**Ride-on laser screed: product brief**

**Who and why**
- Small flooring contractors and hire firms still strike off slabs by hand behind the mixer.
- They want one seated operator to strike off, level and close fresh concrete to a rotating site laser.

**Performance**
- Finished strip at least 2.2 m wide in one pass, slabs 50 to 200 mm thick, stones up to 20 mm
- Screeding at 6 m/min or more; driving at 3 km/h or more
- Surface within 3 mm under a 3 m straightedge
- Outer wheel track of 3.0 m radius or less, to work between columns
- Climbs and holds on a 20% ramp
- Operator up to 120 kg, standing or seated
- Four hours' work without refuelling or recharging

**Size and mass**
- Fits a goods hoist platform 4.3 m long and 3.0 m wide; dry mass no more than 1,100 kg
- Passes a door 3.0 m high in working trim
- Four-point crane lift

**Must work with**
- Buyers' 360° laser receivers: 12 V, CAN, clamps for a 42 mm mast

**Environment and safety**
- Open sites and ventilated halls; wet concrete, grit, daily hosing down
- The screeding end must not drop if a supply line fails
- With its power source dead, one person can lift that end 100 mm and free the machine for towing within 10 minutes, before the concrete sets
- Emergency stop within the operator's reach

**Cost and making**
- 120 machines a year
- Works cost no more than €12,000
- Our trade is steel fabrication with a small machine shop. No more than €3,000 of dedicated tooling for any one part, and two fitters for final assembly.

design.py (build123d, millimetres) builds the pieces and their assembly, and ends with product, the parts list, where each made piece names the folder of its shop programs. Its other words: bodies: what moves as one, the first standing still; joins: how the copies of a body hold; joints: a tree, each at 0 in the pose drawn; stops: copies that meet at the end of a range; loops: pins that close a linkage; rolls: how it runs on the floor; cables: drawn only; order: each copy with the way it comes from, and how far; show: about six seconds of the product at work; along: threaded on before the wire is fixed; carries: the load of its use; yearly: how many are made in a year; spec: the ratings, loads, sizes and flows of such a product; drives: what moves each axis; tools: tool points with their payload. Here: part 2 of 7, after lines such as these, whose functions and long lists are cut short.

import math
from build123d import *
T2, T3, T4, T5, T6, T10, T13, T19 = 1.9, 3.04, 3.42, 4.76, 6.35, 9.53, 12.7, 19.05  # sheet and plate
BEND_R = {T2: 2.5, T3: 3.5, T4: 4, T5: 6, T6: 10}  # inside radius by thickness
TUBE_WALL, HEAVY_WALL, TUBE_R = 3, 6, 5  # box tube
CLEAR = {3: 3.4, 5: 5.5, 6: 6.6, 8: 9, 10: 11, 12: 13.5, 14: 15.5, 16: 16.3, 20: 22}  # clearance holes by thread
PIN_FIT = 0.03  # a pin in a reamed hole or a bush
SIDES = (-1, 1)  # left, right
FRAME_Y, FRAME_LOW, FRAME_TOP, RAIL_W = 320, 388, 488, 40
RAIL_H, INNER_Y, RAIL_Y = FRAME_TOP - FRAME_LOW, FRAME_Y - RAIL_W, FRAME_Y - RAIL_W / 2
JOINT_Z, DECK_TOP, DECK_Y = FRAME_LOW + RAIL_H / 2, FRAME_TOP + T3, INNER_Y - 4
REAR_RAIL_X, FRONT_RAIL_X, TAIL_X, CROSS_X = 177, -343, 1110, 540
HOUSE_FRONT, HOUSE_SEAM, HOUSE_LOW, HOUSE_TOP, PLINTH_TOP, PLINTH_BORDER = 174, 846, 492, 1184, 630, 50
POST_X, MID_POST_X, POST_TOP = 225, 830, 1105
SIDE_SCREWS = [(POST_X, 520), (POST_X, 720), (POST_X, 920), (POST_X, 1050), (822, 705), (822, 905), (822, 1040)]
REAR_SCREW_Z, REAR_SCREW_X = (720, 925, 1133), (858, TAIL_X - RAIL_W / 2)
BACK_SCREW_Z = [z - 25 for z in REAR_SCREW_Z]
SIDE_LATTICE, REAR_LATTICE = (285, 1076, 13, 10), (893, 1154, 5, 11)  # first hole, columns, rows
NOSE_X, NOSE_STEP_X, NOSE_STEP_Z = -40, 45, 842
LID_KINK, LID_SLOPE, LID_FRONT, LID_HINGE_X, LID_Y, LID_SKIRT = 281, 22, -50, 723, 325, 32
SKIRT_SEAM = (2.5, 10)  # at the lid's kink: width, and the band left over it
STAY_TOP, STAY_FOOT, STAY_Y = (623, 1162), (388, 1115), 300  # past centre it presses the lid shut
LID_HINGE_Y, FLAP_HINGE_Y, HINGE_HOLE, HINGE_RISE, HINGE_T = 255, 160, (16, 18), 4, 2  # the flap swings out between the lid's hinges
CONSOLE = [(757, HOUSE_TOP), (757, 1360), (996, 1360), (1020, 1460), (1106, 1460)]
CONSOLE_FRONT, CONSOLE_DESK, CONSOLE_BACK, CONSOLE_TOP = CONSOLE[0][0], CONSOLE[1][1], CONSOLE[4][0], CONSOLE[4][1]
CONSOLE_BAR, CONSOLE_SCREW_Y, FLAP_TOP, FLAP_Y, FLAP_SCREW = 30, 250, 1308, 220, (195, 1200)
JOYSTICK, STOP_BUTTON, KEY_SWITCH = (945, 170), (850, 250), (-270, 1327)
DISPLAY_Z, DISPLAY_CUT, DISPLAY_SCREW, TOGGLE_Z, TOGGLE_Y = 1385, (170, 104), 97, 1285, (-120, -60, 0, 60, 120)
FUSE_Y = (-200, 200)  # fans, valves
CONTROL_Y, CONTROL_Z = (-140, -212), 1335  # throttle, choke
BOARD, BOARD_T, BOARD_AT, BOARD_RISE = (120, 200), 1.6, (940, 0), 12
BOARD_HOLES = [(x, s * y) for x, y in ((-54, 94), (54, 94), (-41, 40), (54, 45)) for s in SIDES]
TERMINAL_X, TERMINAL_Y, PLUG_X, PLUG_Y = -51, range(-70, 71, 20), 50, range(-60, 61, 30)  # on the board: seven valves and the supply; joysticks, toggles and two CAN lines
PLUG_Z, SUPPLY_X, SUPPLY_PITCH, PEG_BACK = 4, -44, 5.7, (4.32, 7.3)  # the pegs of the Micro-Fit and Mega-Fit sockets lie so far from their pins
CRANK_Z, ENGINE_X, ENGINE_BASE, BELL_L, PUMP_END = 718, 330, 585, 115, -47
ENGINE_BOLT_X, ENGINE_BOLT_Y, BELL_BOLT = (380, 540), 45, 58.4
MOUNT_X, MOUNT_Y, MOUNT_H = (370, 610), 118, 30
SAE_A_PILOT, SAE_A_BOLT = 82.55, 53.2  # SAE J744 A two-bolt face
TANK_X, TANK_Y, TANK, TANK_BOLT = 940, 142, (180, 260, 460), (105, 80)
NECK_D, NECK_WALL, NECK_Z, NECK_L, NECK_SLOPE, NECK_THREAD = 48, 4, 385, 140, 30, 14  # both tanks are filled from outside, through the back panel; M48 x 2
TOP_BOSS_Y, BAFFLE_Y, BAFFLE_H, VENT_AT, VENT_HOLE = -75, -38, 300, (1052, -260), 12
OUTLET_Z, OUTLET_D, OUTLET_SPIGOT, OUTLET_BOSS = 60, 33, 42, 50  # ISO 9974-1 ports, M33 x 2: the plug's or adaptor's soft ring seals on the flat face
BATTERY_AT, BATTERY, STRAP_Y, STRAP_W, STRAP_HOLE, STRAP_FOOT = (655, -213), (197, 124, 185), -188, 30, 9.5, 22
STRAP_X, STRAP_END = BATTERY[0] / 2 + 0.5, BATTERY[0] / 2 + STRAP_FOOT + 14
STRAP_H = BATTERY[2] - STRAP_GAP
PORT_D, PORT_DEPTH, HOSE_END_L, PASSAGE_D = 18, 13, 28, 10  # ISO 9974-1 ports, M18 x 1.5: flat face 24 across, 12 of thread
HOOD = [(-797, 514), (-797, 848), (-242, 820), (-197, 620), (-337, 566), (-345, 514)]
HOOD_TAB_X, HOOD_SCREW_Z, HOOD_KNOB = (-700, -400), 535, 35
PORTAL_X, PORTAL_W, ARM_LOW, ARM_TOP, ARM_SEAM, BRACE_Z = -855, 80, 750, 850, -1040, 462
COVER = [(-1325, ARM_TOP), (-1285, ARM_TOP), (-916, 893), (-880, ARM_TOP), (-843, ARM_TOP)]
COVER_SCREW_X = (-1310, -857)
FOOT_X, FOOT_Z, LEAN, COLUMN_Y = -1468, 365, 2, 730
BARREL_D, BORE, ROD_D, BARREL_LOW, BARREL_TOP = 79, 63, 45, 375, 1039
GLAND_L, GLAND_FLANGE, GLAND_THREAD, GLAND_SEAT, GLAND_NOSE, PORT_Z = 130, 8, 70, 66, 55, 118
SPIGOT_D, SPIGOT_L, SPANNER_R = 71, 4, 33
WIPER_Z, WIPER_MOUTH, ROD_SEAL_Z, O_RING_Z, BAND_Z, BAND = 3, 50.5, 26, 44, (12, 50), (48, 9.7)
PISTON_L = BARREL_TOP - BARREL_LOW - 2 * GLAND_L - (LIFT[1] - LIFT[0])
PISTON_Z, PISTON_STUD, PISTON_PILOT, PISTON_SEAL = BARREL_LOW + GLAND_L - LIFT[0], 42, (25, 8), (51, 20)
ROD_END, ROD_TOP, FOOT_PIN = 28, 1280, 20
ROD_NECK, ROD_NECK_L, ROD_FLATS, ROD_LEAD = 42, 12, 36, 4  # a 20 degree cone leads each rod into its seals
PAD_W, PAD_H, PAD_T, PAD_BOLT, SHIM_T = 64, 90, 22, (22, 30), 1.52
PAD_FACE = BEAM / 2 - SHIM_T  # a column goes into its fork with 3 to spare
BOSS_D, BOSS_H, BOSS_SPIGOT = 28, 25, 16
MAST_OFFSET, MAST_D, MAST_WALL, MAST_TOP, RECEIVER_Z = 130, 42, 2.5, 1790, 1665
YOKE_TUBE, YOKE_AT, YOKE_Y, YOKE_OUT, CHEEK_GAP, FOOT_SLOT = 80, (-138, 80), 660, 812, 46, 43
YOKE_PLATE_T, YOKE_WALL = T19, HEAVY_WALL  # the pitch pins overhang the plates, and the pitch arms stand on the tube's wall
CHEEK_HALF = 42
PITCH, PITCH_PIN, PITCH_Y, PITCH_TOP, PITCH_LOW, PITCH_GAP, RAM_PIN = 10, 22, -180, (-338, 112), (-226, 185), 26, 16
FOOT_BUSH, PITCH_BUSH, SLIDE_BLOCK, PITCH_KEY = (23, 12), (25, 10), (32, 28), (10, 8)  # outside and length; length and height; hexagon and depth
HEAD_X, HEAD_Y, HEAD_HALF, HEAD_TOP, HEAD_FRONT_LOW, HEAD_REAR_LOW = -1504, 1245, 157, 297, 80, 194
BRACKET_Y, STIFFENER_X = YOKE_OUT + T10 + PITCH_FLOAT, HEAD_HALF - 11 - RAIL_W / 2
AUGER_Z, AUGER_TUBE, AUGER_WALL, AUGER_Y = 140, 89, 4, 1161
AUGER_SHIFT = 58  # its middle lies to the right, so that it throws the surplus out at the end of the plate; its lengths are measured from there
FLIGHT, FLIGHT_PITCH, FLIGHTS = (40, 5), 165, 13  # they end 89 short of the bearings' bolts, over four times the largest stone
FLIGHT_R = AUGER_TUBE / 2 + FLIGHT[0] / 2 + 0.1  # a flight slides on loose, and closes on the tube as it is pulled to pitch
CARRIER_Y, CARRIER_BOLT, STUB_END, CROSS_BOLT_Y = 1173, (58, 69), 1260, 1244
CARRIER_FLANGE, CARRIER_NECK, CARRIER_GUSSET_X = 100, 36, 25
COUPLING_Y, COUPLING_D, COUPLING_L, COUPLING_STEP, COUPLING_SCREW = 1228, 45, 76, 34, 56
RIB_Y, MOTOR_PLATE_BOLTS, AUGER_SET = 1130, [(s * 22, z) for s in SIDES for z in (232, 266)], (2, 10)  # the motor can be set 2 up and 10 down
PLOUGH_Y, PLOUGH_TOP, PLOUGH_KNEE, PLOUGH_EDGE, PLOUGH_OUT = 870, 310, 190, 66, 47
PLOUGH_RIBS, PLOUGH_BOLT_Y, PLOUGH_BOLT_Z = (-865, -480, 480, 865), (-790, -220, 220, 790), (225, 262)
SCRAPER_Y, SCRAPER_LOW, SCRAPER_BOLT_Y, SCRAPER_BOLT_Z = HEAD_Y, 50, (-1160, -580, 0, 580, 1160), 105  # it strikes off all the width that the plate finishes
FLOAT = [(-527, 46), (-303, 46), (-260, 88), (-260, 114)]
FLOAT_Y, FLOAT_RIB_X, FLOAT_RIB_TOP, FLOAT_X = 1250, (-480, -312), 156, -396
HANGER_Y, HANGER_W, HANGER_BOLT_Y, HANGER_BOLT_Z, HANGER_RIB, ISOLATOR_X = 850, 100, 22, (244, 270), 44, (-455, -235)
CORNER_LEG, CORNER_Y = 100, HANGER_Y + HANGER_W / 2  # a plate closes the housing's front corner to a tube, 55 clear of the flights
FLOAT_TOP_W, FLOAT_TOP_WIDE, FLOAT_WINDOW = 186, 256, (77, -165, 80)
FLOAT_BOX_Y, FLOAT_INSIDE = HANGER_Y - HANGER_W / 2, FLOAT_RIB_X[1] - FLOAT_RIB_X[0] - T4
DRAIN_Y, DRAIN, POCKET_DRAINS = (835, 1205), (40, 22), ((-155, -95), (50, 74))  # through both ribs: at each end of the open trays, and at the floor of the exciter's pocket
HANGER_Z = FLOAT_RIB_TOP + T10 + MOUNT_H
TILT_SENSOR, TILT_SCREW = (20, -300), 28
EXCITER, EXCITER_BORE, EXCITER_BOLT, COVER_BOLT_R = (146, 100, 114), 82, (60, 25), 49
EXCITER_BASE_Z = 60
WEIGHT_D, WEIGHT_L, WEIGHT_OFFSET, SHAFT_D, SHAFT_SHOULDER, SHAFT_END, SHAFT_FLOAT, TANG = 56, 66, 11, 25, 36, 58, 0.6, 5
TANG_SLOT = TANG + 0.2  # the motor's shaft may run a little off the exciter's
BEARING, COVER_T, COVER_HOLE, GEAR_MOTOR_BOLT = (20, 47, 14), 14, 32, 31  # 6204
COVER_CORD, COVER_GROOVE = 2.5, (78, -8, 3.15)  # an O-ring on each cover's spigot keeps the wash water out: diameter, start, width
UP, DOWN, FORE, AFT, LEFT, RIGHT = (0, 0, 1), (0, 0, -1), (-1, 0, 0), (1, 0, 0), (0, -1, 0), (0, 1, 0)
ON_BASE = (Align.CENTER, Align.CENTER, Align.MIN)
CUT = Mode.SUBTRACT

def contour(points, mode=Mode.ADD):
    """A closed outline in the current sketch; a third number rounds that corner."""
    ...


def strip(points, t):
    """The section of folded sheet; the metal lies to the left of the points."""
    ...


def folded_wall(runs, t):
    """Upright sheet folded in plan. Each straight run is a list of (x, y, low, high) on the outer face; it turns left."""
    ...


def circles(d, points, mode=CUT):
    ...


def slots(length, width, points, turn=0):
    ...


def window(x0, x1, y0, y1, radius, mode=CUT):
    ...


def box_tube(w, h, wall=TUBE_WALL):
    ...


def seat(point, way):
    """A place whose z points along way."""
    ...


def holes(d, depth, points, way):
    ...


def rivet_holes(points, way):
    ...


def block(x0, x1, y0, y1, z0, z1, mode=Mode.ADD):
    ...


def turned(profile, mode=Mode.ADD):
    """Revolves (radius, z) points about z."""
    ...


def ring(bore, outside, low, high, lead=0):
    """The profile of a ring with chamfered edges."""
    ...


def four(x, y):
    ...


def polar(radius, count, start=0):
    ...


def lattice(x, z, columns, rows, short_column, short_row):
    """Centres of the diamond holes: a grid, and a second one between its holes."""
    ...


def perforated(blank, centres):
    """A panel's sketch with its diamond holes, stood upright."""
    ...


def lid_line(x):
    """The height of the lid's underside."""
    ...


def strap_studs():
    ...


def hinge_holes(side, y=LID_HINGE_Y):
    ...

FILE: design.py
def make_quarter_panel():
    with BuildSketch() as blank:
        window(HOUSE_SEAM, TAIL_X, PLINTH_TOP + 1, HOUSE_TOP - 1, 2, Mode.ADD)
        circles(CLEAR[6], [(x, z) for x in REAR_SCREW_X for z in REAR_SCREW_Z])
    with BuildPart() as panel:
        extrude(perforated(blank, lattice(*REAR_LATTICE, 1, 0)), T2, dir=LEFT, clean=False)
    return panel.part


def make_back_panel():
    neck_z = DECK_TOP + T3 + NECK_Z + (TAIL_X + T2 / 2 - TANK_X - TANK[0] / 2) * math.tan(math.radians(NECK_SLOPE))
    with BuildPart() as panel:
        with BuildSketch(Plane.YZ):
            window(-FRAME_Y, FRAME_Y, PLINTH_TOP + 1, HOUSE_TOP - 1, 2, Mode.ADD)
            slots(110, 11, [(y, z) for y in range(-240, 241, 30) for z in (790, 930) if z < 900 or abs(abs(y) - TANK_Y) > NECK_D], 90)
            slots(NECK_D + 16, NECK_D + 6, [(s * TANK_Y, neck_z) for s in SIDES], 90)
            slots(160, 11, [(y, 1088) for y in range(-198, 199, 18)], 90)  # the oil cooler draws its air here
            circles(CLEAR[6], [(s * RAIL_Y, z) for s in SIDES for z in BACK_SCREW_Z])
        extrude(amount=T2)
    return panel.part


def make_nose_panel():
    def row(x, s, low):
        return x, s * (FRAME_Y - max(HOUSE_FRONT - x, 0)), low, min(lid_line(x) - 4, lid_line(HOUSE_FRONT) - 4)

    def side(s):
        return [row(POST_X + RAIL_W / 2, s, HOUSE_LOW), row(HOUSE_FRONT, s, HOUSE_LOW)]

    def cheek(s):
        return [row(HOUSE_FRONT, s, HOUSE_LOW), row(NOSE_STEP_X, s, HOUSE_LOW), row(NOSE_STEP_X, s, NOSE_STEP_Z), row(NOSE_X, s, NOSE_STEP_Z)]

    with BuildPart() as panel:
        folded_wall([side(1), cheek(1), [cheek(1)[-1], cheek(-1)[-1]], cheek(-1)[::-1], side(-1)[::-1]], T2)
        for s in SIDES:
            holes(CLEAR[6], T2, [(x, s * FRAME_Y, z) for x, z in SIDE_SCREWS if x == POST_X], (0, -s, 0))
    return panel.part


LID_CORNER = HOUSE_FRONT - 4
LID_NOSE_Y = LID_Y - (LID_CORNER - LID_FRONT)
LID_FALL = Plane((LID_KINK, 0, HOUSE_TOP), x_dir=Vector(AFT).rotate(Axis.Y, -LID_SLOPE), z_dir=Vector(UP).rotate(Axis.Y, -LID_SLOPE))
LID_KNOBS = [((90 - LID_KINK) / math.cos(math.radians(LID_SLOPE)), s * 200) for s in SIDES]
KNOB_AT = [Location(LID_FALL) * Pos(*p) for p in LID_KNOBS]


def make_lid():
    front, corner = ((x - LID_KINK) / math.cos(math.radians(LID_SLOPE)) for x in (LID_FRONT - 3, LID_CORNER - 3))
    with BuildPart() as lid:
        with BuildSketch(Plane.XZ):
            tip = LID_FALL.from_local_coords((front, 0))
            strip([(LID_HINGE_X - 1, HOUSE_TOP), (LID_KINK, HOUSE_TOP), (tip.X, tip.Z)], T2)
        extrude(amount=LID_Y, both=True)
        with BuildSketch(LID_FALL):
            for s in SIDES:
                contour([(front, s * LID_NOSE_Y), (corner, s * LID_Y), (front, s * LID_Y)])
            circles(CLEAR[6], LID_KNOBS, Mode.ADD)
        extrude(amount=-T2, mode=CUT)
        holes(CLEAR[5], T2, [(LID_HINGE_X + x, y, HOUSE_TOP) for x, y in hinge_holes(-1)], DOWN)
    return lid.part


def make_lid_skirt():
    def row(x, s, drop=0.8):
        return x, s * (LID_Y - max(LID_CORNER - x, 0)), lid_line(x) - LID_SKIRT, lid_line(x) - drop

    def side(s):
        return [row(CONSOLE_FRONT, s, 0), row(LID_KINK + 2, s, 0), row(LID_CORNER, s)]

    def cheek(s):
        return [row(LID_CORNER, s), row(LID_FRONT, s)]

    with BuildPart() as skirt:
        folded_wall([side(1), cheek(1), [cheek(1)[-1], cheek(-1)[-1]], cheek(-1)[::-1], side(-1)[::-1]], T2)
        block(LID_KINK + 2, LID_KINK + 2 + SKIRT_SEAM[0], -LID_Y, LID_Y, HOUSE_TOP - 2 * LID_SKIRT, HOUSE_TOP - SKIRT_SEAM[1], CUT)
    return skirt.part


def make_stay_tab():
    top = lid_line(STAY_TOP[0]) - STAY_TOP[1]
    with BuildPart() as tab:
        with BuildSketch(Plane.XZ):
            contour([(-60, top), (-60, 12), (-14, 12, 4), (-11, -11, 9), (11, -11, 9), (14, 12, 4), (60, 12), (60, top)])
            Circle(CLEAR[6] / 2, mode=CUT)
        extrude(amount=T4 / 2, both=True)
    return tab.part


def flap_hinge_holes(side):
    return [(y, FLAP_TOP + x) for x, y in hinge_holes(side, FLAP_HINGE_Y)]


def make_console_shell():
    with BuildPart() as shell:
        with BuildSketch(Plane.XZ):
            strip(CONSOLE[::-1], T2)
        extrude(amount=FRAME_Y, both=True)
        block(CONSOLE_FRONT, CONSOLE_FRONT + T2, -FLAP_Y - 1, FLAP_Y + 1, HOUSE_TOP, FLAP_TOP + 1, CUT)
        holes(CLEAR[5], T2, [(CONSOLE_FRONT, y, z) for y, z in flap_hinge_holes(1)], AFT)
        holes(40.3, T2, [(JOYSTICK[0], s * JOYSTICK[1], CONSOLE_DESK) for s in SIDES], DOWN)
        holes(22.3, T2, [(*STOP_BUTTON, CONSOLE_DESK)], DOWN)
    return shell.part


def make_console_side():
    with BuildPart() as side:
        with BuildSketch(Plane.XZ):
            contour([CONSOLE[0], (*CONSOLE[1], 4), (*CONSOLE[2], 3), (*CONSOLE[3], 4), (CONSOLE_BACK + T2, CONSOLE_TOP), (CONSOLE_BACK + T2, HOUSE_TOP)])
        extrude(amount=T2 / 2, both=True)
    return side.part


def make_switch_panel():
    with BuildPart() as panel:
        with BuildSketch(Plane.YZ):
            contour([(-FRAME_Y, HOUSE_TOP), (FRAME_Y, HOUSE_TOP), (FRAME_Y, CONSOLE_TOP), (-FRAME_Y, CONSOLE_TOP)])
            with Locations((0, DISPLAY_Z)):
                RectangleRounded(*DISPLAY_CUT, 2, mode=CUT)
            circles(CLEAR[5], [(s * DISPLAY_SCREW, DISPLAY_Z) for s in SIDES])
            circles(22.3, [KEY_SWITCH])
            circles(12.2, [(y, TOGGLE_Z) for y in TOGGLE_Y + FUSE_Y] + [(y, CONTROL_Z) for y in CONTROL_Y])
        extrude(amount=T2)
    return panel.part


def make_console_bar():
    with BuildPart() as bar:
        with BuildSketch(Plane.XZ):
            box_tube(CONSOLE_BAR, CONSOLE_BAR)
        extrude(amount=FRAME_Y, both=True)
        rivet_holes([(0, s * CONSOLE_SCREW_Y, -CONSOLE_BAR / 2) for s in SIDES], UP)
        rivet_holes([(-CONSOLE_BAR / 2, s * FLAP_SCREW[0], FLAP_SCREW[1] - HOUSE_TOP - CONSOLE_BAR / 2) for s in SIDES], AFT)
    return bar.part


def make_service_flap():
    with BuildPart() as flap:
        with BuildSketch(Plane.YZ):
            window(-FLAP_Y, FLAP_Y, HOUSE_TOP + 2, FLAP_TOP - 1, 2, Mode.ADD)
            circles(CLEAR[5], flap_hinge_holes(-1))
            circles(CLEAR[6], [(s * FLAP_SCREW[0], FLAP_SCREW[1]) for s in SIDES])
        extrude(amount=T2)
    return flap.part


HOOD_WAY = (Vector(HOOD[2][0], 0, HOOD[2][1]) - Vector(HOOD[1][0], 0, HOOD[1][1])).normalized()
HOOD_END = Plane((HOOD[2][0], 0, HOOD[2][1]), x_dir=RIGHT, z_dir=HOOD_WAY)
HOOD_BACK = Plane((HOOD[2][0], 0, HOOD[2][1]), x_dir=RIGHT, z_dir=(HOOD[2][1] - HOOD[3][1], 0, HOOD[3][0] - HOOD[2][0]))
HOOD_KNOB_AT = seat(HOOD_END.offset(-HOOD_KNOB).origin, HOOD_END.y_dir)


def make_front_hood():
    half, length = FRAME_Y + T2, math.dist(HOOD[1], HOOD[2])
    front, back = ((p.X, p.Z) for p in (HOOD_END.from_local_coords((0, -12, -length)), HOOD_END.from_local_coords((0, -12, 0))))
    with BuildPart() as hood:
        with BuildSketch(HOOD_END.offset(60)):
            strip([(half, -360), (half, 0), (-half, 0), (-half, -360)], T2)
        extrude(amount=-length - 120)
        with BuildSketch(Plane.XZ):
            above = [(p.X, p.Z) for p in (HOOD_END.from_local_coords((0, 5, -length)), HOOD_END.from_local_coords((0, 5, 0)))]
            contour([HOOD[0], front, *above, back, *HOOD[3:]])
            circles(CLEAR[6], [(x, HOOD_SCREW_Z) for x in HOOD_TAB_X])
        extrude(amount=half, both=True, mode=Mode.INTERSECT)
        holes(CLEAR[6], T2, [HOOD_KNOB_AT.position], -HOOD_END.y_dir)
    return hood.part


def make_hood_back():
    length = math.dist(HOOD[2], HOOD[3])
    with BuildPart() as plate:
        with BuildSketch():
            contour([(-FRAME_Y, -length), (FRAME_Y, -length), (FRAME_Y, -3, 3), (-FRAME_Y, -3, 3)])
            slots(130, 11, [(x, -128) for x in range(-270, 271, 27)], 90)
        extrude(amount=T2)
    return plate.part


def make_hose_cover():
    with BuildPart() as cover:
        with BuildSketch(Plane.XZ):
            strip(COVER, T2)
        extrude(amount=FRAME_Y - TUBE_R, both=True)
        holes(CLEAR[6], T2, [(x, s * RAIL_Y, ARM_TOP) for x in COVER_SCREW_X for s in SIDES], UP)
    return cover.part


def make_cover_cheek():
    (x0, z0), (x1, z1), (x2, _) = COVER[1:4]
    with BuildPart() as cheek:
        with BuildSketch(Plane.XZ):
            contour([(x0, z0), (x2 + 2, z0), (x1 + 1, z1 + T2, 4), (x0, z0 + T2)])
        extrude(amount=T2 / 2, both=True)
    return cheek.part


# Power unit's own pieces
def make_engine_bed():
    foot = DECK_TOP + MOUNT_H - ENGINE_BASE + T5
    with BuildPart() as bed:
        with BuildSketch(Plane.YZ.offset(MOUNT_X[0] - 32)):
            strip([(MOUNT_Y + 28, foot), (82, foot), (82, 0), (-82, 0), (-82, foot), (-MOUNT_Y - 28, foot)], T5)
        extrude(amount=MOUNT_X[1] - MOUNT_X[0] + 64)
        holes(CLEAR[10], T5, [(x, s * ENGINE_BOLT_Y, 0) for x in ENGINE_BOLT_X for s in SIDES], DOWN)
        holes(CLEAR[10], T5, [(x, s * MOUNT_Y, foot) for x in MOUNT_X for s in SIDES], DOWN)
    return bed.part


def make_tank_front():
    x, y, h = TANK[0] / 2, TANK[1] / 2, TANK[2]
    with BuildPart() as wrap:
        with BuildSketch(Plane.XY.offset(T2)):
            strip([(x - T2, y), (-x, y), (-x, -y), (x - T2, -y)], T2)
        extrude(amount=h - 2 * T2)
        fillet(wrap.edges().filter_by(Axis.Y).group_by(Axis.X)[-1], BEND_R[T2])
        holes(OUTLET_SPIGOT + 0.2, T2, [(-x, 0, OUTLET_Z)], AFT)
    return wrap.part


def make_tank_back():
    x, y, h = TANK[0] / 2, TANK[1] / 2, TANK[2]
    with BuildPart() as wrap:
        with BuildSketch(Plane.XZ):
            strip([(-x, 0), (x, 0), (x, h), (-x, h)], T2)
        extrude(amount=y, both=True)
        holes(OUTLET_SPIGOT + 0.2, T2, [(0, TOP_BOSS_Y, h), (0, 0, T2)], DOWN)
        holes(NECK_D - 2 * NECK_WALL, T2, [(x, 0, NECK_Z)], FORE)
    return wrap.part


def make_tank_foot():
    with BuildPart() as foot:
        with BuildSketch():
            RectangleRounded(2 * TANK_BOLT[0] + 28, 2 * TANK_BOLT[1] + 40, 8)
            RectangleRounded(130, 130, 15, mode=CUT)
            circles(CLEAR[8], four(*TANK_BOLT))
        extrude(amount=T3)
    return foot.part


def make_tank_baffle():  # keeps the returning oil from the strainer
    x = TANK[0] / 2 - T2
    with BuildPart() as baffle:
        with BuildSketch(Plane.XZ):
            contour([(25 - x, T2), (x - 25, T2), (x, T2 + 25), (x, BAFFLE_H), (-x, BAFFLE_H), (-x, T2 + 25)])
        extrude(amount=T2 / 2, both=True)
    return baffle.part


NECK_RELIEF = (NECK_D - 3, NECK_L - NECK_THREAD - 4.15, NECK_L - NECK_THREAD)  # diameter, from, to
NECK_PROFILE = [(NECK_D / 2 - NECK_WALL, -NECK_D), (NECK_D / 2, -NECK_D), (NECK_D / 2, NECK_RELIEF[1]), (NECK_RELIEF[0] / 2, NECK_RELIEF[1]), (NECK_RELIEF[0] / 2, NECK_RELIEF[2]),
                (NECK_D / 2, NECK_RELIEF[2]), (NECK_D / 2, NECK_L - 1.5), (NECK_D / 2 - 1.5, NECK_L), (NECK_D / 2 - NECK_WALL, NECK_L)]


def make_filler_neck():
    with BuildPart() as neck:
        turned(NECK_PROFILE)
        split(bisect_by=Plane((0, 0, 0), z_dir=Vector(UP).rotate(Axis.Y, NECK_SLOPE)))
    return neck.part


TANK_BOSS_PROFILE = [(OUTLET_D / 2, -3), (OUTLET_SPIGOT / 2 - 0.5, -3), (OUTLET_SPIGOT / 2, -2.5), (OUTLET_SPIGOT / 2, 0), (OUTLET_BOSS / 2, 0), (OUTLET_BOSS / 2, BOSS_H), (OUTLET_D / 2, BOSS_H)]


def make_tank_boss():
    with BuildPart() as boss:
        turned(TANK_BOSS_PROFILE)
    return boss.part


def make_battery_strap():
    with BuildPart() as strap:
        with BuildSketch(Plane.XZ):
            strip([(-STRAP_END, 0), (-STRAP_X, 0), (-STRAP_X, STRAP_H), (STRAP_X, STRAP_H), (STRAP_X, 0), (STRAP_END, 0)], T2)
        extrude(amount=STRAP_W / 2, both=True)
        holes(STRAP_HOLE, T2, [(bx - BATTERY_AT[0], 0, 0) for bx, _ in strap_studs()], UP)
    return strap.part


def make_battery_tray():
    y = BATTERY[1] / 2 + 0.3 + T2
    with BuildPart() as tray:
        with BuildSketch(Plane.YZ):
            strip([(-y, 28), (-y, 0), (y, 0), (y, 28)], T2)
        extrude(amount=STRAP_END, both=True)
    return tray.part


def make_controller_board():
    with BuildPart() as board:
        with BuildSketch():
            Rectangle(*BOARD)
            circles(3.2, BOARD_HOLES)
            circles(3, [(TERMINAL_X - PEG_BACK[0], y) for y in TERMINAL_Y[:-1]] + [(SUPPLY_X - PEG_BACK[1], TERMINAL_Y[-1])])
        extrude(amount=BOARD_T)
    return board.part


# Lift columns: through-rod cylinders, 63 bore. Foot, barrel and top are butt welded on a mandrel and dressed flush; the gland screws into the top.
# The foot's bore and grooves are finished after all welding, in line with the gland's seat.
BARREL_L, TOP_L = BARREL_TOP - BARREL_LOW - 2 * GLAND_L, GLAND_L - GLAND_FLANGE
BARREL_PROFILE = [(BORE / 2, 0), (SPIGOT_D / 2, 0), (SPIGOT_D / 2, SPIGOT_L), (BARREL_D / 2, SPIGOT_L), (BARREL_D / 2, BARREL_L - SPIGOT_L), (SPIGOT_D / 2, BARREL_L - SPIGOT_L),
                  (SPIGOT_D / 2, BARREL_L), (BORE / 2, BARREL_L)]
SOCKET_R, FOOT_BORE, FOOT_RECESS_Z, THREAD_END = SPIGOT_D / 2 + 0.03, ROD_D + 0.5, 70, TOP_L - 23
SEAL_GROOVES = [(53, WIPER_Z, 5), (55, ROD_SEAL_Z, 7.5)]  # diameter, start, width: wiper (ISO 6195 A, its lip stands out of the mouth), rod seal (ISO 5597)
FOOT_GROOVES = SEAL_GROOVES + [(BAND[0], z, BAND[1]) for z in BAND_Z]
FOOT_PROFILE = [(FOOT_BORE / 2, 0), (BARREL_D / 2 - 1, 0), (BARREL_D / 2, 1), (BARREL_D / 2, GLAND_L + SPIGOT_L), (SOCKET_R, GLAND_L + SPIGOT_L), (SOCKET_R, GLAND_L), (GLAND_NOSE / 2, GLAND_L),
                (GLAND_NOSE / 2, FOOT_RECESS_Z + 5), (FOOT_BORE / 2, FOOT_RECESS_Z)]
GLAND_CORE, TOP_RELIEF = GLAND_THREAD - 1.6, (GLAND_THREAD + 0.4, THREAD_END - 3.15, 3.15)  # M70 x 1.5
TOP_PROFILE = [(SOCKET_R, -SPIGOT_L), (BARREL_D / 2, -SPIGOT_L), (BARREL_D / 2, TOP_L), (GLAND_THREAD / 2, TOP_L), (GLAND_THREAD / 2, TOP_RELIEF[1]), (GLAND_CORE / 2, TOP_RELIEF[1]),
               (GLAND_SEAT / 2, TOP_RELIEF[1] - 3), (GLAND_SEAT / 2, 3.8), (BORE / 2, 0), (SOCKET_R, 0)]  # the cones lead the O-ring and the piston seal in


def make_barrel():
    with BuildPart() as barrel:
        turned(BARREL_PROFILE)
    return barrel.part


def make_barrel_foot():
    with BuildPart() as foot:
        turned(FOOT_PROFILE)
        holes(WIPER_MOUTH, WIPER_Z, [(0, 0, 0)], UP)
        for d, z, width in FOOT_GROOVES:
            holes(d, width, [(0, 0, z)], UP)
        holes(BOSS_SPIGOT, 14, [(0, BARREL_D / 2, PORT_Z)], LEFT)
    return foot.part


def make_barrel_top():
    d, z, width = TOP_RELIEF
    with BuildPart() as top:
        turned(TOP_PROFILE)
        holes(d, width, [(0, 0, z)], UP)
        holes(BOSS_SPIGOT, 14, [(0, BARREL_D / 2, GLAND_L - PORT_Z)], LEFT)
    return top.part


BOSS_PROFILE = [(4, -5), (BOSS_SPIGOT / 2 - 0.5, -5), (BOSS_SPIGOT / 2, -4.5), (BOSS_SPIGOT / 2, 0), (BOSS_D / 2, 0), (BOSS_D / 2, BOSS_H), (PORT_D / 2, BOSS_H),
                (PORT_D / 2, BOSS_H - PORT_DEPTH), (4, BOSS_H - PORT_DEPTH)]


def make_port_boss():
    with BuildPart() as boss:
        turned(BOSS_PROFILE)
    return boss.part


def make_barrel_pad():
    with BuildPart() as pad:
        with BuildSketch():
            with Locations((PAD_FACE, 0)):
                Rectangle(PAD_T, PAD_W, align=(Align.MAX, Align.CENTER))
            Circle(BARREL_D / 2, mode=CUT)
        extrude(amount=PAD_H / 2, both=True)
        holes(10, PAD_FACE, [(PAD_FACE, y, z) for y, z in four(*PAD_BOLT)], FORE)  # M10
    return pad.part


def make_column_shim():  # drawn for a beam of nominal size; it is cut in 0.3, 0.46, 0.76 and 1.21 too, and stacked to fill each gap within 0.1
    with BuildPart() as shim:
        with BuildSketch(Plane.YZ):
            RectangleRounded(PAD_W, PAD_H, 3)
            circles(CLEAR[10], four(*PAD_BOLT))
        extrude(amount=SHIM_T / 2, both=True)
    return shim.part


GLAND_FIT, ROD_FIT, GLAND_THREAD_END = GLAND_SEAT / 2 - 0.04, ROD_D / 2 + 0.1, 30
GLAND_GROOVES = [(GLAND_THREAD - 2.4, GLAND_FLANGE, 3.15), (60.4, O_RING_Z, 4.4)]  # thread relief, O-ring
GLAND_PROFILE = [(ROD_FIT, 0), (BARREL_D / 2 - 1, 0), (BARREL_D / 2, 1), (BARREL_D / 2, GLAND_FLANGE), (GLAND_THREAD / 2, GLAND_FLANGE), (GLAND_THREAD / 2, GLAND_THREAD_END - 1.5),
                 (GLAND_THREAD / 2 - 1.5, GLAND_THREAD_END), (GLAND_FIT, GLAND_THREAD_END), (GLAND_FIT, 95), (GLAND_NOSE / 2, 101), (GLAND_NOSE / 2, GLAND_L), (ROD_FIT + 1, GLAND_L), (ROD_FIT, GLAND_L - 1)]


def make_gland():
    with BuildPart() as gland:
        turned(GLAND_PROFILE)
        for d, z, width in GLAND_GROOVES:
            with Locations((0, 0, z)):
                Cylinder(BARREL_D / 2, width, align=ON_BASE, mode=CUT)
                Cylinder(d / 2, width, align=ON_BASE)
        holes(2 * ROD_FIT, GLAND_L, [(0, 0, 0)], UP)
        holes(WIPER_MOUTH, WIPER_Z, [(0, 0, 0)], UP)
        for d, z, width in SEAL_GROOVES:
            holes(d, width, [(0, 0, z)], UP)
        holes(6, 5, [(x, y, 0) for x, y in polar(SPANNER_R, 2)], UP)  # for a pin spanner
    return gland.part


PISTON_FACE, PILOT_END, PILOT_R = PISTON_L / 2, PISTON_L / 2 + PISTON_PILOT[1], PISTON_PILOT[0] / 2 - 0.02
PISTON_HALF = [(0, PISTON_FACE + PISTON_STUD), (10, PISTON_FACE + PISTON_STUD), (12, PISTON_FACE + PISTON_STUD - 2), (12, PILOT_END + 6), (10, PILOT_END + 6), (10, PILOT_END), (12, PILOT_END),
               (PILOT_R, PILOT_END - 0.5), (PILOT_R, PISTON_FACE), (BORE / 2 - 1.3, PISTON_FACE), (BORE / 2 - 0.3, PISTON_FACE - 1), (BORE / 2 - 0.3, PISTON_SEAL[1] / 2),
               (PISTON_SEAL[0] / 2, PISTON_SEAL[1] / 2)]  # M24 studs; the pilots keep both rods in line
PISTON_PROFILE = [(r, -z) for r, z in PISTON_HALF] + PISTON_HALF[::-1]
ROD_COUNTERBORE, ROD_HOLE = PISTON_PILOT[1] + 2, PISTON_STUD + 6


def make_piston():
    with BuildPart() as piston:
        turned(PISTON_PROFILE)
    return piston.part


def piston_socket(z, way):
    holes(PISTON_PILOT[0], ROD_COUNTERBORE, [(0, 0, z)], way)
    holes(24, ROD_HOLE, [(0, 0, z)], way)  # M24


UPPER_ROD_L = ROD_TOP - PISTON_Z - PISTON_L
LOWER_ROD_PROFILE = [(0, -ROD_END), (ROD_D / 2, -ROD_END), (ROD_D / 2, PISTON_Z - ROD_LEAD), (ROD_NECK / 2, PISTON_Z), (0, PISTON_Z)]
UPPER_ROD_PROFILE = [(0, 0), (ROD_D / 2, 0), (ROD_D / 2, UPPER_ROD_L - ROD_NECK_L - ROD_LEAD), (ROD_NECK / 2, UPPER_ROD_L - ROD_NECK_L), (ROD_NECK / 2, UPPER_ROD_L), (0, UPPER_ROD_L)]


def make_lower_rod():
    with BuildPart() as rod:
        turned(LOWER_ROD_PROFILE)
        piston_socket(PISTON_Z, DOWN)
        holes(FOOT_PIN, ROD_D, [(ROD_D / 2, 0, 0)], FORE)
    return rod.part

def make_upper_rod():  # the spanner's flats lie on a neck that passes the seals without touching
    with BuildPart() as rod:
        turned(UPPER_ROD_PROFILE)
        for s in SIDES:
            block(*sorted((s * ROD_FLATS / 2, s * ROD_D)), -ROD_D, ROD_D, UPPER_ROD_L - ROD_NECK_L, UPPER_ROD_L, CUT)
        piston_socket(0, UP)
        holes(20, 34, [(0, 0, UPPER_ROD_L)], DOWN)  # M20
    return rod.part


def make_mast_arm():
    with BuildPart() as arm:
        with BuildSketch():
            window(-28, 28, -28, MAST_OFFSET + 28, 26, Mode.ADD)
            circles(CLEAR[20], [(0, 0)])
            circles(13, [(0, MAST_OFFSET)])  # drain
        extrude(amount=T13)
    return arm.part


def make_mast():
    with BuildPart() as mast:
        turned(ring(MAST_D - 2 * MAST_WALL, MAST_D, 0, MAST_TOP - ROD_TOP - T13))
    return mast.part


def make_mast_gusset():
    with BuildPart() as gusset:
        with BuildSketch(Plane.YZ):
            contour([(0, 0), (0, 70), (-6, 70), (-60, 6), (-60, 0)])
        extrude(amount=T5 / 2, both=True)
    return gusset.part


# Upper frame of the head. Its seats, slots and pin holes are finished in line after welding: play in them would show in the floor.
CHEEK_X = CHEEK_GAP / 2 + T13


def make_yoke_tube():
    with BuildPart() as tube:
        with BuildSketch(Plane.XZ):
            box_tube(YOKE_TUBE, YOKE_TUBE, YOKE_WALL)
        extrude(amount=YOKE_Y, both=True)
    return tube.part


def make_yoke_plate():
    with BuildPart() as plate:
        with BuildSketch(Plane.XZ):
            contour([(-185, 127, 4), (-185, 60, 40), (-160, 25, 40), (-172, -15, 6), (-60, -CHEEK_HALF), (CHEEK_X + 6, -CHEEK_HALF), (CHEEK_X + 6, CHEEK_HALF), (-91, CHEEK_HALF, 35), (-91, 127, 4)])
        extrude(amount=YOKE_PLATE_T / 2, both=True)
    return plate.part


CHEEK = [(YOKE_Y + YOKE_PLATE_T - COLUMN_Y, -CHEEK_HALF), (YOKE_OUT - COLUMN_Y, -CHEEK_HALF), (YOKE_OUT - COLUMN_Y, CHEEK_HALF), (YOKE_Y + YOKE_PLATE_T - COLUMN_Y, CHEEK_HALF)]
SLOT_R = 4.5
SLOT_ENDS = (-2 - SLIDE_BLOCK[0] / 2 - SLOT_R, FOOT_SLOT + SLIDE_BLOCK[0] / 2 + SLOT_R)


def make_foot_cheek():
    with BuildPart() as cheek:
        with BuildSketch(Plane.YZ):
            contour(CHEEK)
            Circle(FOOT_BUSH[0] / 2, mode=CUT)
        extrude(amount=T13 / 2, both=True)
    return cheek.part


def slotted_cheek(stock):
    with BuildPart() as cheek:
        with BuildSketch(Plane.YZ):
            contour(CHEEK)
            window(SLOT_ENDS[0] + stock, SLOT_ENDS[1] - stock, stock - SLIDE_BLOCK[1] / 2, SLIDE_BLOCK[1] / 2 - stock, SLOT_R - stock)
        extrude(amount=T13 / 2, both=True)
    return cheek.part


def make_slotted_cheek():  # the right foot slides in it, so that the head can tilt
    return slotted_cheek(0)


def make_slide_block():
    with BuildPart() as shoe:
        Box(SLIDE_BLOCK[0], SLIDE_BLOCK[1] - PIN_FIT, T13, align=ON_BASE)
        holes(FOOT_PIN, T13, [(0, 0, 0)], UP)
    return shoe.part


def make_pivot_plate():
    with BuildPart() as plate:
        with BuildSketch(Plane.XZ):
            window(-CHEEK_X - 6, CHEEK_X + 6, -CHEEK_HALF, CHEEK_HALF, 4, Mode.ADD)
            Circle(PITCH_BUSH[0] / 2, mode=CUT)
        extrude(amount=T10 / 2, both=True)
    return plate.part


def make_pitch_arm():
    front, top = YOKE_AT[0] - YOKE_TUBE / 2, YOKE_AT[1] + YOKE_TUBE / 2
    with BuildPart() as arm:
        with BuildSketch(Plane.XZ):
            contour([(front, 55), (front, top), (-150, top), (-165, 148, 15), (-392, 148, 20), (-412, 125, 15), (-412, 84, 8), (-300, 84)])
            circles(RAM_PIN, [PITCH_TOP])
        extrude(amount=T10 / 2, both=True)
    return arm.part


# Head
def hanger_bolts():
    return [(s * HANGER_Y + k * HANGER_BOLT_Y, z) for s in SIDES for k in SIDES for z in HANGER_BOLT_Z]


CARRIER_BACKS = (AUGER_SHIFT - CARRIER_Y, AUGER_SHIFT + CARRIER_Y + T6)  # both carriers' flanges point to the left


def carrier_bolts():
    return [(s * CARRIER_BOLT[0], y - CARRIER_BOLT[1]) for y in CARRIER_BACKS for s in SIDES]


def make_auger_housing():
    with BuildPart() as housing:
        with BuildSketch(Plane.XZ):
            strip([(HEAD_HALF, HEAD_REAR_LOW), (HEAD_HALF, HEAD_TOP), (-HEAD_HALF, HEAD_TOP), (-HEAD_HALF, HEAD_FRONT_LOW)], T5)
        extrude(amount=HEAD_Y, both=True)
        holes(CLEAR[12], T5, [(x, y, HEAD_TOP) for x, y in carrier_bolts()], DOWN)
        holes(5, T5, [(TILT_SENSOR[0], TILT_SENSOR[1] + s * TILT_SCREW, HEAD_TOP) for s in SIDES], DOWN)  # M5
        holes(CLEAR[12], T5, [(HEAD_HALF, y, z) for y in PLOUGH_BOLT_Y for z in PLOUGH_BOLT_Z], FORE)
        holes(CLEAR[10], T5, [(-HEAD_HALF, y, z) for y, z in hanger_bolts() + [(y, SCRAPER_BOLT_Z) for y in SCRAPER_BOLT_Y]], AFT)
    return housing.part


CORNER_X, CORNER_Z = T5 - HEAD_HALF, HEAD_TOP - T5


def make_corner_plate():  # carries the hangers' moment along the housing to the pitch lugs, so that 1 kN on the plate sinks the hangers 0.2 and 0.45
    with BuildPart() as plate:
        with BuildSketch():
            Rectangle(CORNER_LEG * math.sqrt(2), 2 * CORNER_Y)
        extrude(amount=-T3)
    return plate.part


def make_corner_rib():  # one stands behind each gusset of a hanger
    with BuildPart() as rib:
        with BuildSketch(Plane.XZ):
            contour([(CORNER_X, CORNER_Z, BEND_R[T5] + 1), (CORNER_X, CORNER_Z - CORNER_LEG + 4), (CORNER_X + 4, CORNER_Z - CORNER_LEG + 4), (CORNER_X + CORNER_LEG - 4, CORNER_Z - 4), (CORNER_X + CORNER_LEG - 4, CORNER_Z)])
        extrude(amount=T5 / 2, both=True)
    return rib.part


def make_hanger_pad():  # backs the wall between two corner ribs, and takes the hanger's bolts
    with BuildPart() as pad:
        with BuildSketch(Plane.YZ):
            window(T5 / 2 - HANGER_RIB, HANGER_RIB - T5 / 2, HANGER_Z + T6 + BEND_R[T6], HANGER_BOLT_Z[1] + 15, 3, Mode.ADD)
            circles(10, [(s * HANGER_BOLT_Y, z) for s in SIDES for z in HANGER_BOLT_Z])  # M10
        extrude(amount=T13)
    return pad.part


def make_housing_end():
    with BuildPart() as plate:
        with BuildSketch(Plane.XZ):
            contour([(-HEAD_HALF, HEAD_TOP, 10), (-HEAD_HALF, 227), (-102, 227), (-102, 208), (102, 208), (102, 227), (HEAD_HALF, 227), (HEAD_HALF, HEAD_TOP, 10)])
            slots(12.5 + sum(AUGER_SET), 12.5, [(x, z + (AUGER_SET[0] - AUGER_SET[1]) / 2) for x, z in MOTOR_PLATE_BOLTS], 90)
        extrude(amount=T5 / 2, both=True)
    return plate.part


def make_auger_motor_plate():  # bolted from inside through slots, once the motor has found its place on the auger's shaft
    with BuildPart() as plate:
        with BuildSketch(Plane.XZ):
            contour([(-40, 181, 3), (-40, 52, 20), (-72, 20, 20), (-72, -18, 15), (0, -68, 54), (72, -18, 15), (72, 20, 20), (40, 52, 20), (40, 181, 3)])
            Circle(SAE_A_PILOT / 2 + 0.1, mode=CUT)
            circles(10, polar(SAE_A_BOLT, 2) + [(x, z - AUGER_Z) for x, z in MOTOR_PLATE_BOLTS])  # M10
        extrude(amount=T13 / 2, both=True)
    return plate.part


def make_housing_rib():
    with BuildPart() as rib:
        with BuildSketch(Plane.XZ):
            contour([(-120, 0), (130, 0), (130, 20, 10), (-120, 20, 10)])
        extrude(amount=T6 / 2, both=True)
    return rib.part


def make_pivot_bracket():
    x = FOOT_X - HEAD_X
    with BuildPart() as plate:
        with BuildSketch(Plane.XZ):
            contour([(-115, HEAD_TOP), (HEAD_HALF - 11, HEAD_TOP), (HEAD_HALF - 11, 360), (x + 55, 360, 8), (x + 32, FOOT_Z + 22, 12), (x - 32, FOOT_Z + 22, 12), (x - 55, 360, 8), (-115, 360)])
            circles(CLEAR[16], [(x, FOOT_Z)])
        extrude(amount=T10 / 2, both=True)
    return plate.part


def make_stiffener():
    with BuildPart() as tube:
        with BuildSketch(Plane.XZ):
            box_tube(RAIL_W, RAIL_W)
        extrude(amount=BRACKET_Y, both=True)
    return tube.part


def make_pitch_lug():  # it runs up the housing's front and over its top to the stiffener
    reach, top, end = -HEAD_HALF - PITCH_LOW[0], HEAD_TOP - PITCH_LOW[1], STIFFENER_X - RAIL_W / 2 - PITCH_LOW[0]
    with BuildPart() as lug:
        with BuildSketch(Plane.XZ):
            contour([(reach, -55), (reach, top, BEND_R[T5] + T5), (end, top), (end, top + 35), (reach - 36, top + 35, 30), (reach - 36, 20, 10), (-20, 20, 18), (-20, -18, 18)])
            Circle(RAM_PIN / 2, mode=CUT)
        extrude(amount=T10 / 2, both=True)
    return lug.part


def make_plough():
    with BuildPart() as blade:
        with BuildSketch(Plane.XZ):
            strip([(PLOUGH_OUT, PLOUGH_TOP), (0, PLOUGH_TOP), (0, PLOUGH_KNEE), (PLOUGH_OUT - 4, PLOUGH_EDGE)], T5)
        extrude(amount=PLOUGH_Y, both=True)
        with BuildSketch(Plane.YZ):
            with Locations(*[(y, z - 5) for y in PLOUGH_BOLT_Y for z in PLOUGH_BOLT_Z]):
                SlotOverall(CLEAR[12] + 10, CLEAR[12], rotation=90)  # sets the edge 10 to 20 over the auger
        extrude(amount=T5, mode=CUT)
    return blade.part


def make_plough_rib():
    lean = math.atan2(PLOUGH_OUT - 4, PLOUGH_KNEE - PLOUGH_EDGE)
    knee = PLOUGH_KNEE + T5 * math.tan(lean / 2)
    with BuildPart() as rib:
        with BuildSketch(Plane.XZ):
            contour([(T5, PLOUGH_TOP - T5, BEND_R[T5] + 1), (T5, knee, BEND_R[T5] + 1), (PLOUGH_OUT - 5, knee - (PLOUGH_OUT - 5 - T5) / math.tan(lean)),
                     (PLOUGH_OUT, knee - (PLOUGH_OUT - 5 - T5) / math.tan(lean)), (PLOUGH_OUT, PLOUGH_TOP - T5)])
        extrude(amount=T5 / 2, both=True)
    return rib.part


def make_plough_clamp():
    with BuildPart() as plate:
        with BuildSketch(Plane.YZ):
            window(-45, 45, PLOUGH_KNEE + 14, PLOUGH_TOP - 16, 6, Mode.ADD)
            circles(CLEAR[12], [(0, z) for z in PLOUGH_BOLT_Z])
        extrude(amount=T5)
    return plate.part


def make_scraper():
    with BuildPart() as blade:
        with BuildSketch(Plane.YZ):
            window(-SCRAPER_Y, SCRAPER_Y, SCRAPER_LOW, SCRAPER_BOLT_Z + 25, 3, Mode.ADD)
            slots(CLEAR[10] + 10, CLEAR[10], [(y, SCRAPER_BOLT_Z) for y in SCRAPER_BOLT_Y], 90)
        extrude(amount=T5)
    return blade.part


def make_bearing_carrier():  # washers on its bolts shim the auger down as it wears, and the motor plate follows; cut away so that concrete passes
    top = HEAD_TOP - T5 - AUGER_Z
    edge = [(82, top), (82, top - 55), (CARRIER_NECK, 72, 12), (CARRIER_NECK, 52, 10), (78, 16, 10), (78, -16, 10), (22, -42, 25)]
    with BuildPart() as carrier:
        with BuildSketch(Plane.YZ):
            strip([(CARRIER_FLANGE, top), (0, top), (0, -44)], T6)
        extrude(amount=edge[0][0], both=True)
        with BuildSketch(Plane.XZ):
            contour(edge + [(-x, *rest) for x, *rest in edge[::-1]])
        extrude(amount=-CARRIER_FLANGE, mode=Mode.INTERSECT)
        holes(42, T6, [(0, 0, 0)], RIGHT)
        holes(CLEAR[14], T6, [(s * FLANGE_BEARING_E / 2, 0, 0) for s in SIDES], RIGHT)
        holes(CLEAR[12], T6, [(s * CARRIER_BOLT[0], CARRIER_BOLT[1], top) for s in SIDES], DOWN)
    return carrier.part


def make_carrier_gusset():  # a pair makes the carrier's neck a channel, which takes the auger's 3 kN of thrust at 0.6 mm a kN
    top, low = HEAD_TOP - T5 - T6 - AUGER_Z, 38
    with BuildPart() as gusset:
        with BuildSketch(Plane.YZ):
            contour([(T6, low), (T6 + 4, low), (50, top - 36, 40), (CARRIER_FLANGE - 6, top - 9), (CARRIER_FLANGE - 6, top), (T6, top, BEND_R[T6] + 1)])
        extrude(amount=T6 / 2, both=True)
    return gusset.part


def make_auger_tube():
    with BuildPart() as tube:
        turned(ring(AUGER_TUBE - 2 * AUGER_WALL, AUGER_TUBE, -AUGER_Y, AUGER_Y))
    return tube.part


def make_flight():  # bought: one turn, pressed from a cut ring
    path = Edge.make_helix(FLIGHT_PITCH, FLIGHT_PITCH, FLIGHT_R)
    with BuildPart() as flight:
        with BuildSketch(Plane(path @ 0, x_dir=AFT, z_dir=RIGHT)):
            Rectangle(*FLIGHT)
        sweep(path=path, is_frenet=True)
    return flight.part


STUB_PLUG, STUB_SHOULDER, STUB_L = AUGER_TUBE / 2 - AUGER_WALL - 0.1, CARRIER_Y + T6 + 2.1 - AUGER_Y, STUB_END - AUGER_Y
CIRCLIP_Z = STUB_SHOULDER + 38.2  # DIN 471 groove, past the bearing
STUB_PROFILE = [(0, -22), (STUB_PLUG - 1, -22), (STUB_PLUG, -21), (STUB_PLUG, 8), (19, 8), (19, STUB_SHOULDER), (15, STUB_SHOULDER), (15, CIRCLIP_Z), (14.3, CIRCLIP_Z), (14.3, CIRCLIP_Z + 1.6),
                (15, CIRCLIP_Z + 1.6), (15, STUB_L - 1), (14, STUB_L), (0, STUB_L)]
TAIL_STUB_L = CIRCLIP_Z + 7
TAIL_STUB_PROFILE = STUB_PROFILE[:-3] + [(r, z + TAIL_STUB_L - STUB_L) for r, z in STUB_PROFILE[-3:]]


def make_auger_stub():
    with BuildPart() as stub:
        turned(STUB_PROFILE)
        holes(10.3, 32, [(0, 16, CROSS_BOLT_Y - AUGER_Y)], LEFT)
    return stub.part


def make_tail_stub():
    with BuildPart() as stub:
        turned(TAIL_STUB_PROFILE)
    return stub.part


COUPLING_KEY = (8, 15.8)  # DIN 6885 keyway
COUPLING_PROFILE = [(15.75, 0), (COUPLING_D / 2 - 0.5, 0), (COUPLING_D / 2, 0.5), (COUPLING_D / 2, COUPLING_L - 0.5), (COUPLING_D / 2 - 0.5, COUPLING_L), (13, COUPLING_L), (12.5, COUPLING_L - 0.5),
                    (12.5, COUPLING_STEP), (15.25, COUPLING_STEP), (15.25, 0.5)]  # it can rock 0.9 degrees on the stub, so that the motor's shaft isn't forced


def make_auger_coupling():
    with BuildPart() as sleeve:
        turned(COUPLING_PROFILE)
        block(0, COUPLING_KEY[1], -COUPLING_KEY[0] / 2, COUPLING_KEY[0] / 2, 0, COUPLING_L, CUT)
        holes(10.3, 46, [(0, 23, CROSS_BOLT_Y - COUPLING_Y)], LEFT)
        holes(8, 12, [(0, 23, COUPLING_SCREW)], LEFT)  # M8
    return sleeve.part


def make_float_plate():
    with BuildPart() as plate:
        with BuildSketch(Plane.XZ):
            strip(FLOAT, T4)
        extrude(amount=FLOAT_Y, both=True)
    return plate.part


def make_float_rib():  # wash water runs through its drains and off the plate's trailing lip
    sole, floor, (wide, high) = FLOAT[0][1] + T4, EXCITER_BASE_Z + T13, DRAIN
    with BuildPart() as rib:
        with BuildSketch(Plane.YZ):
            contour([(-FLOAT_Y, sole), (FLOAT_Y, sole), (FLOAT_Y, FLOAT_RIB_TOP), (-FLOAT_Y, FLOAT_RIB_TOP)])
            with Locations(*[(s * y, sole) for s in SIDES for y in DRAIN_Y]):
                RectangleRounded(wide, 2 * high, 15, mode=CUT)
            for y0, y1 in POCKET_DRAINS:
                window(y0, y1, floor, floor + high, 8)
        extrude(amount=T4 / 2, both=True)
    return rib.part


def float_wall(vented):
    sole = FLOAT[0][1] + T4
    with BuildPart() as wall:
        with BuildSketch(Plane.XZ):
            contour([(-FLOAT_INSIDE / 2, sole), (FLOAT_INSIDE / 2, sole), (FLOAT_INSIDE / 2, FLOAT_RIB_TOP), (-FLOAT_INSIDE / 2, FLOAT_RIB_TOP)])
            if vented:
                circles(4, [(0, (sole + EXCITER_BASE_Z) / 2)])
        extrude(amount=T3 / 2, both=True)
    return wall.part


def make_float_bulkhead():  # seals the box at a hanger, so that no grout gets under the top
    return float_wall(False)


def make_pocket_wall():  # seals the box at the exciter. The box breathes under the exciter's base and through its tapped holes, until the screws shut them
    return float_wall(True)


def make_float_end():
    front = FLOAT_RIB_X[0] - T4 / 2
    with BuildPart() as plate:
        with BuildSketch(Plane.XZ):
            contour([(front, FLOAT[0][1]), (*FLOAT[1], 7), (*FLOAT[2], 7), FLOAT[3], (front, FLOAT[3][1])])
        extrude(amount=T4 / 2, both=True)
    return plate.part


def make_float_top():  # closes the ribs to a box between the hangers, so that the plate's first bending mode is 105 Hz, and 78 with its load, against the exciter's 60
    half, (x, low, high) = FLOAT_BOX_Y, FLOAT_WINDOW
    edge = [(FLOAT_TOP_W / 2, -half), (FLOAT_TOP_W / 2, low - 200, 200), (FLOAT_TOP_WIDE / 2, low - 20, 100), (FLOAT_TOP_WIDE / 2, high + 20, 100), (FLOAT_TOP_W / 2, high + 200, 200), (FLOAT_TOP_W / 2, half)]
    with BuildPart() as plate:
        with BuildSketch():
            contour(edge + [(-x, *rest) for x, *rest in edge[::-1]])
            window(-x, x, low, high, 25)  # the exciter stands in it
        extrude(amount=T3)
    return plate.part


def make_float_bridge():
    with BuildPart() as plate:
        with BuildSketch():
            window(FLOAT_RIB_X[0] - 11 - FLOAT_X, ISOLATOR_X[1] + 28 - FLOAT_X, -HANGER_W / 2, HANGER_W / 2, 5, Mode.ADD)
            circles(CLEAR[10], [(x - FLOAT_X, 0) for x in ISOLATOR_X])
        extrude(amount=T10)
    return plate.part


def make_hanger():
    low, high = HANGER_BOLT_Z
    with BuildPart() as hanger:
        with BuildSketch(Plane.XZ):
            strip([(ISOLATOR_X[0] - 30, HANGER_Z), (-HEAD_HALF, HANGER_Z), (-HEAD_HALF, HEAD_TOP - 11)], T6)
        extrude(amount=HANGER_W / 2, both=True)
        holes(CLEAR[10], T6, [(x, 0, HANGER_Z) for x in ISOLATOR_X], UP)
        with BuildSketch(Plane.YZ.offset(-HEAD_HALF)):
            with Locations(*[(s * HANGER_BOLT_Y, (low + high) / 2) for s in SIDES]):
                SlotOverall(high - low + CLEAR[10] + 10, CLEAR[10], rotation=90)  # sets the plate's height
        extrude(amount=-T6, mode=CUT)
    return hanger.part


def make_hanger_gusset():
    x, z = -HEAD_HALF - T6, HANGER_Z + T6
    with BuildPart() as gusset:
        with BuildSketch(Plane.XZ):
            contour([(-410, z), (x - 12, z), (x, z + 12), (x, HEAD_TOP - 13), (-245, HEAD_TOP - 13, 30), (-410, z + 22)])
        extrude(amount=T5 / 2, both=True)
    return gusset.part


def make_exciter_base():  # the floor of the pocket
    _, low, high = FLOAT_WINDOW
    with BuildPart() as plate:
        with BuildSketch():
            with Locations((0, (low + high) / 2)):
                Rectangle(FLOAT_INSIDE, high - low)
            circles(10, four(*EXCITER_BOLT))  # M10
        extrude(amount=T13)
    return plate.part


def make_exciter_housing():  # the bore lies along z
    long, deep, high = EXCITER
    with BuildPart() as housing:
        Box(long, high, deep)
        Cylinder(EXCITER_BORE / 2, deep, mode=CUT)
        chamfer(housing.edges().filter_by(GeomType.CIRCLE), 1)
        for s in SIDES:
            holes(6, 14, [(x, y, s * deep / 2) for x, y in polar(COVER_BOLT_R, 4, 45)], (0, 0, -s))  # M6
        holes(CLEAR[10] + 1, high, [(x, high / 2, z) for x, z in four(*EXCITER_BOLT)], LEFT)
    return housing.part


EXCITER_SEAT, EXCITER_JOURNAL, FREE_JOURNAL = BEARING[1] / 2 - 0.01, BEARING[0] / 2 + 0.005, BEARING[0] / 2 - 0.007  # N7, as the load turns; k5 at the motor, g6 at the far end
EXCITER_COVER_PROFILE = [(BEARING[1] / 2 + 0.5, -BEARING[2]), (EXCITER_BORE / 2 - 1, -BEARING[2]), (EXCITER_BORE / 2 - 0.02, 1 - BEARING[2]), (EXCITER_BORE / 2 - 0.02, 0), (56, 0), (56, COVER_T - 1),
                         (55, COVER_T), (COVER_HOLE / 2, COVER_T), (COVER_HOLE / 2, 1), (20.5, 1), (20.5, 0), (EXCITER_SEAT, 0), (EXCITER_SEAT, 0.5 - BEARING[2])]


def make_exciter_cover():  # of steel, so that it keeps its grip on the bearing when warm
    d, z, width = COVER_GROOVE
    with BuildPart() as cover:
        turned(EXCITER_COVER_PROFILE)
        turned(ring(d, EXCITER_BORE, z, z + width), CUT)
        holes(CLEAR[6], COVER_T, [(x, y, COVER_T) for x, y in polar(COVER_BOLT_R, 4, 45)], DOWN)
        holes(6, 12, [(x, y, COVER_T) for x, y in polar(GEAR_MOTOR_BOLT, 2)], DOWN)  # M6
    return cover.part


SHAFT_PROFILE = [(0, -SHAFT_SHOULDER - BEARING[2]), (BEARING[0] / 2 - 1, -SHAFT_SHOULDER - BEARING[2]), (FREE_JOURNAL, 1 - SHAFT_SHOULDER - BEARING[2]), (FREE_JOURNAL, SHAFT_FLOAT - SHAFT_SHOULDER),
                 (SHAFT_D / 2 - 0.01, SHAFT_FLOAT - SHAFT_SHOULDER), (SHAFT_D / 2 - 0.01, SHAFT_SHOULDER), (EXCITER_JOURNAL, SHAFT_SHOULDER), (EXCITER_JOURNAL, SHAFT_END - 1), (BEARING[0] / 2 - 1, SHAFT_END), (0, SHAFT_END)]
TANG_DEPTH = 7


def make_exciter_shaft():
    with BuildPart() as shaft:
        turned(SHAFT_PROFILE)
        block(-BEARING[0], BEARING[0], -TANG_SLOT / 2, TANG_SLOT / 2, SHAFT_END - TANG_DEPTH, SHAFT_END, CUT)
    return shaft.part


def make_exciter_weight():
    with BuildPart() as weight:
        Cylinder(WEIGHT_D / 2, WEIGHT_L)
        holes(SHAFT_D, WEIGHT_L, [(0, WEIGHT_OFFSET, -WEIGHT_L / 2)], UP)
        holes(8, WEIGHT_D / 2 + WEIGHT_OFFSET, [(0, -WEIGHT_D / 2, 0)], RIGHT)  # M8
    return weight.part


# Bought: taper roller bearing 30208, oval flanged bearing unit UCFL206, shaft seal, grease nipple, weld stud, circlip, rod seal and gas spring
TAPER_BORE = 40  # bore
TAPER_OD = 80  # outside diameter
TAPER_T = 19.75  # width in all, back to back
TAPER_B = 18  # width of the inner ring
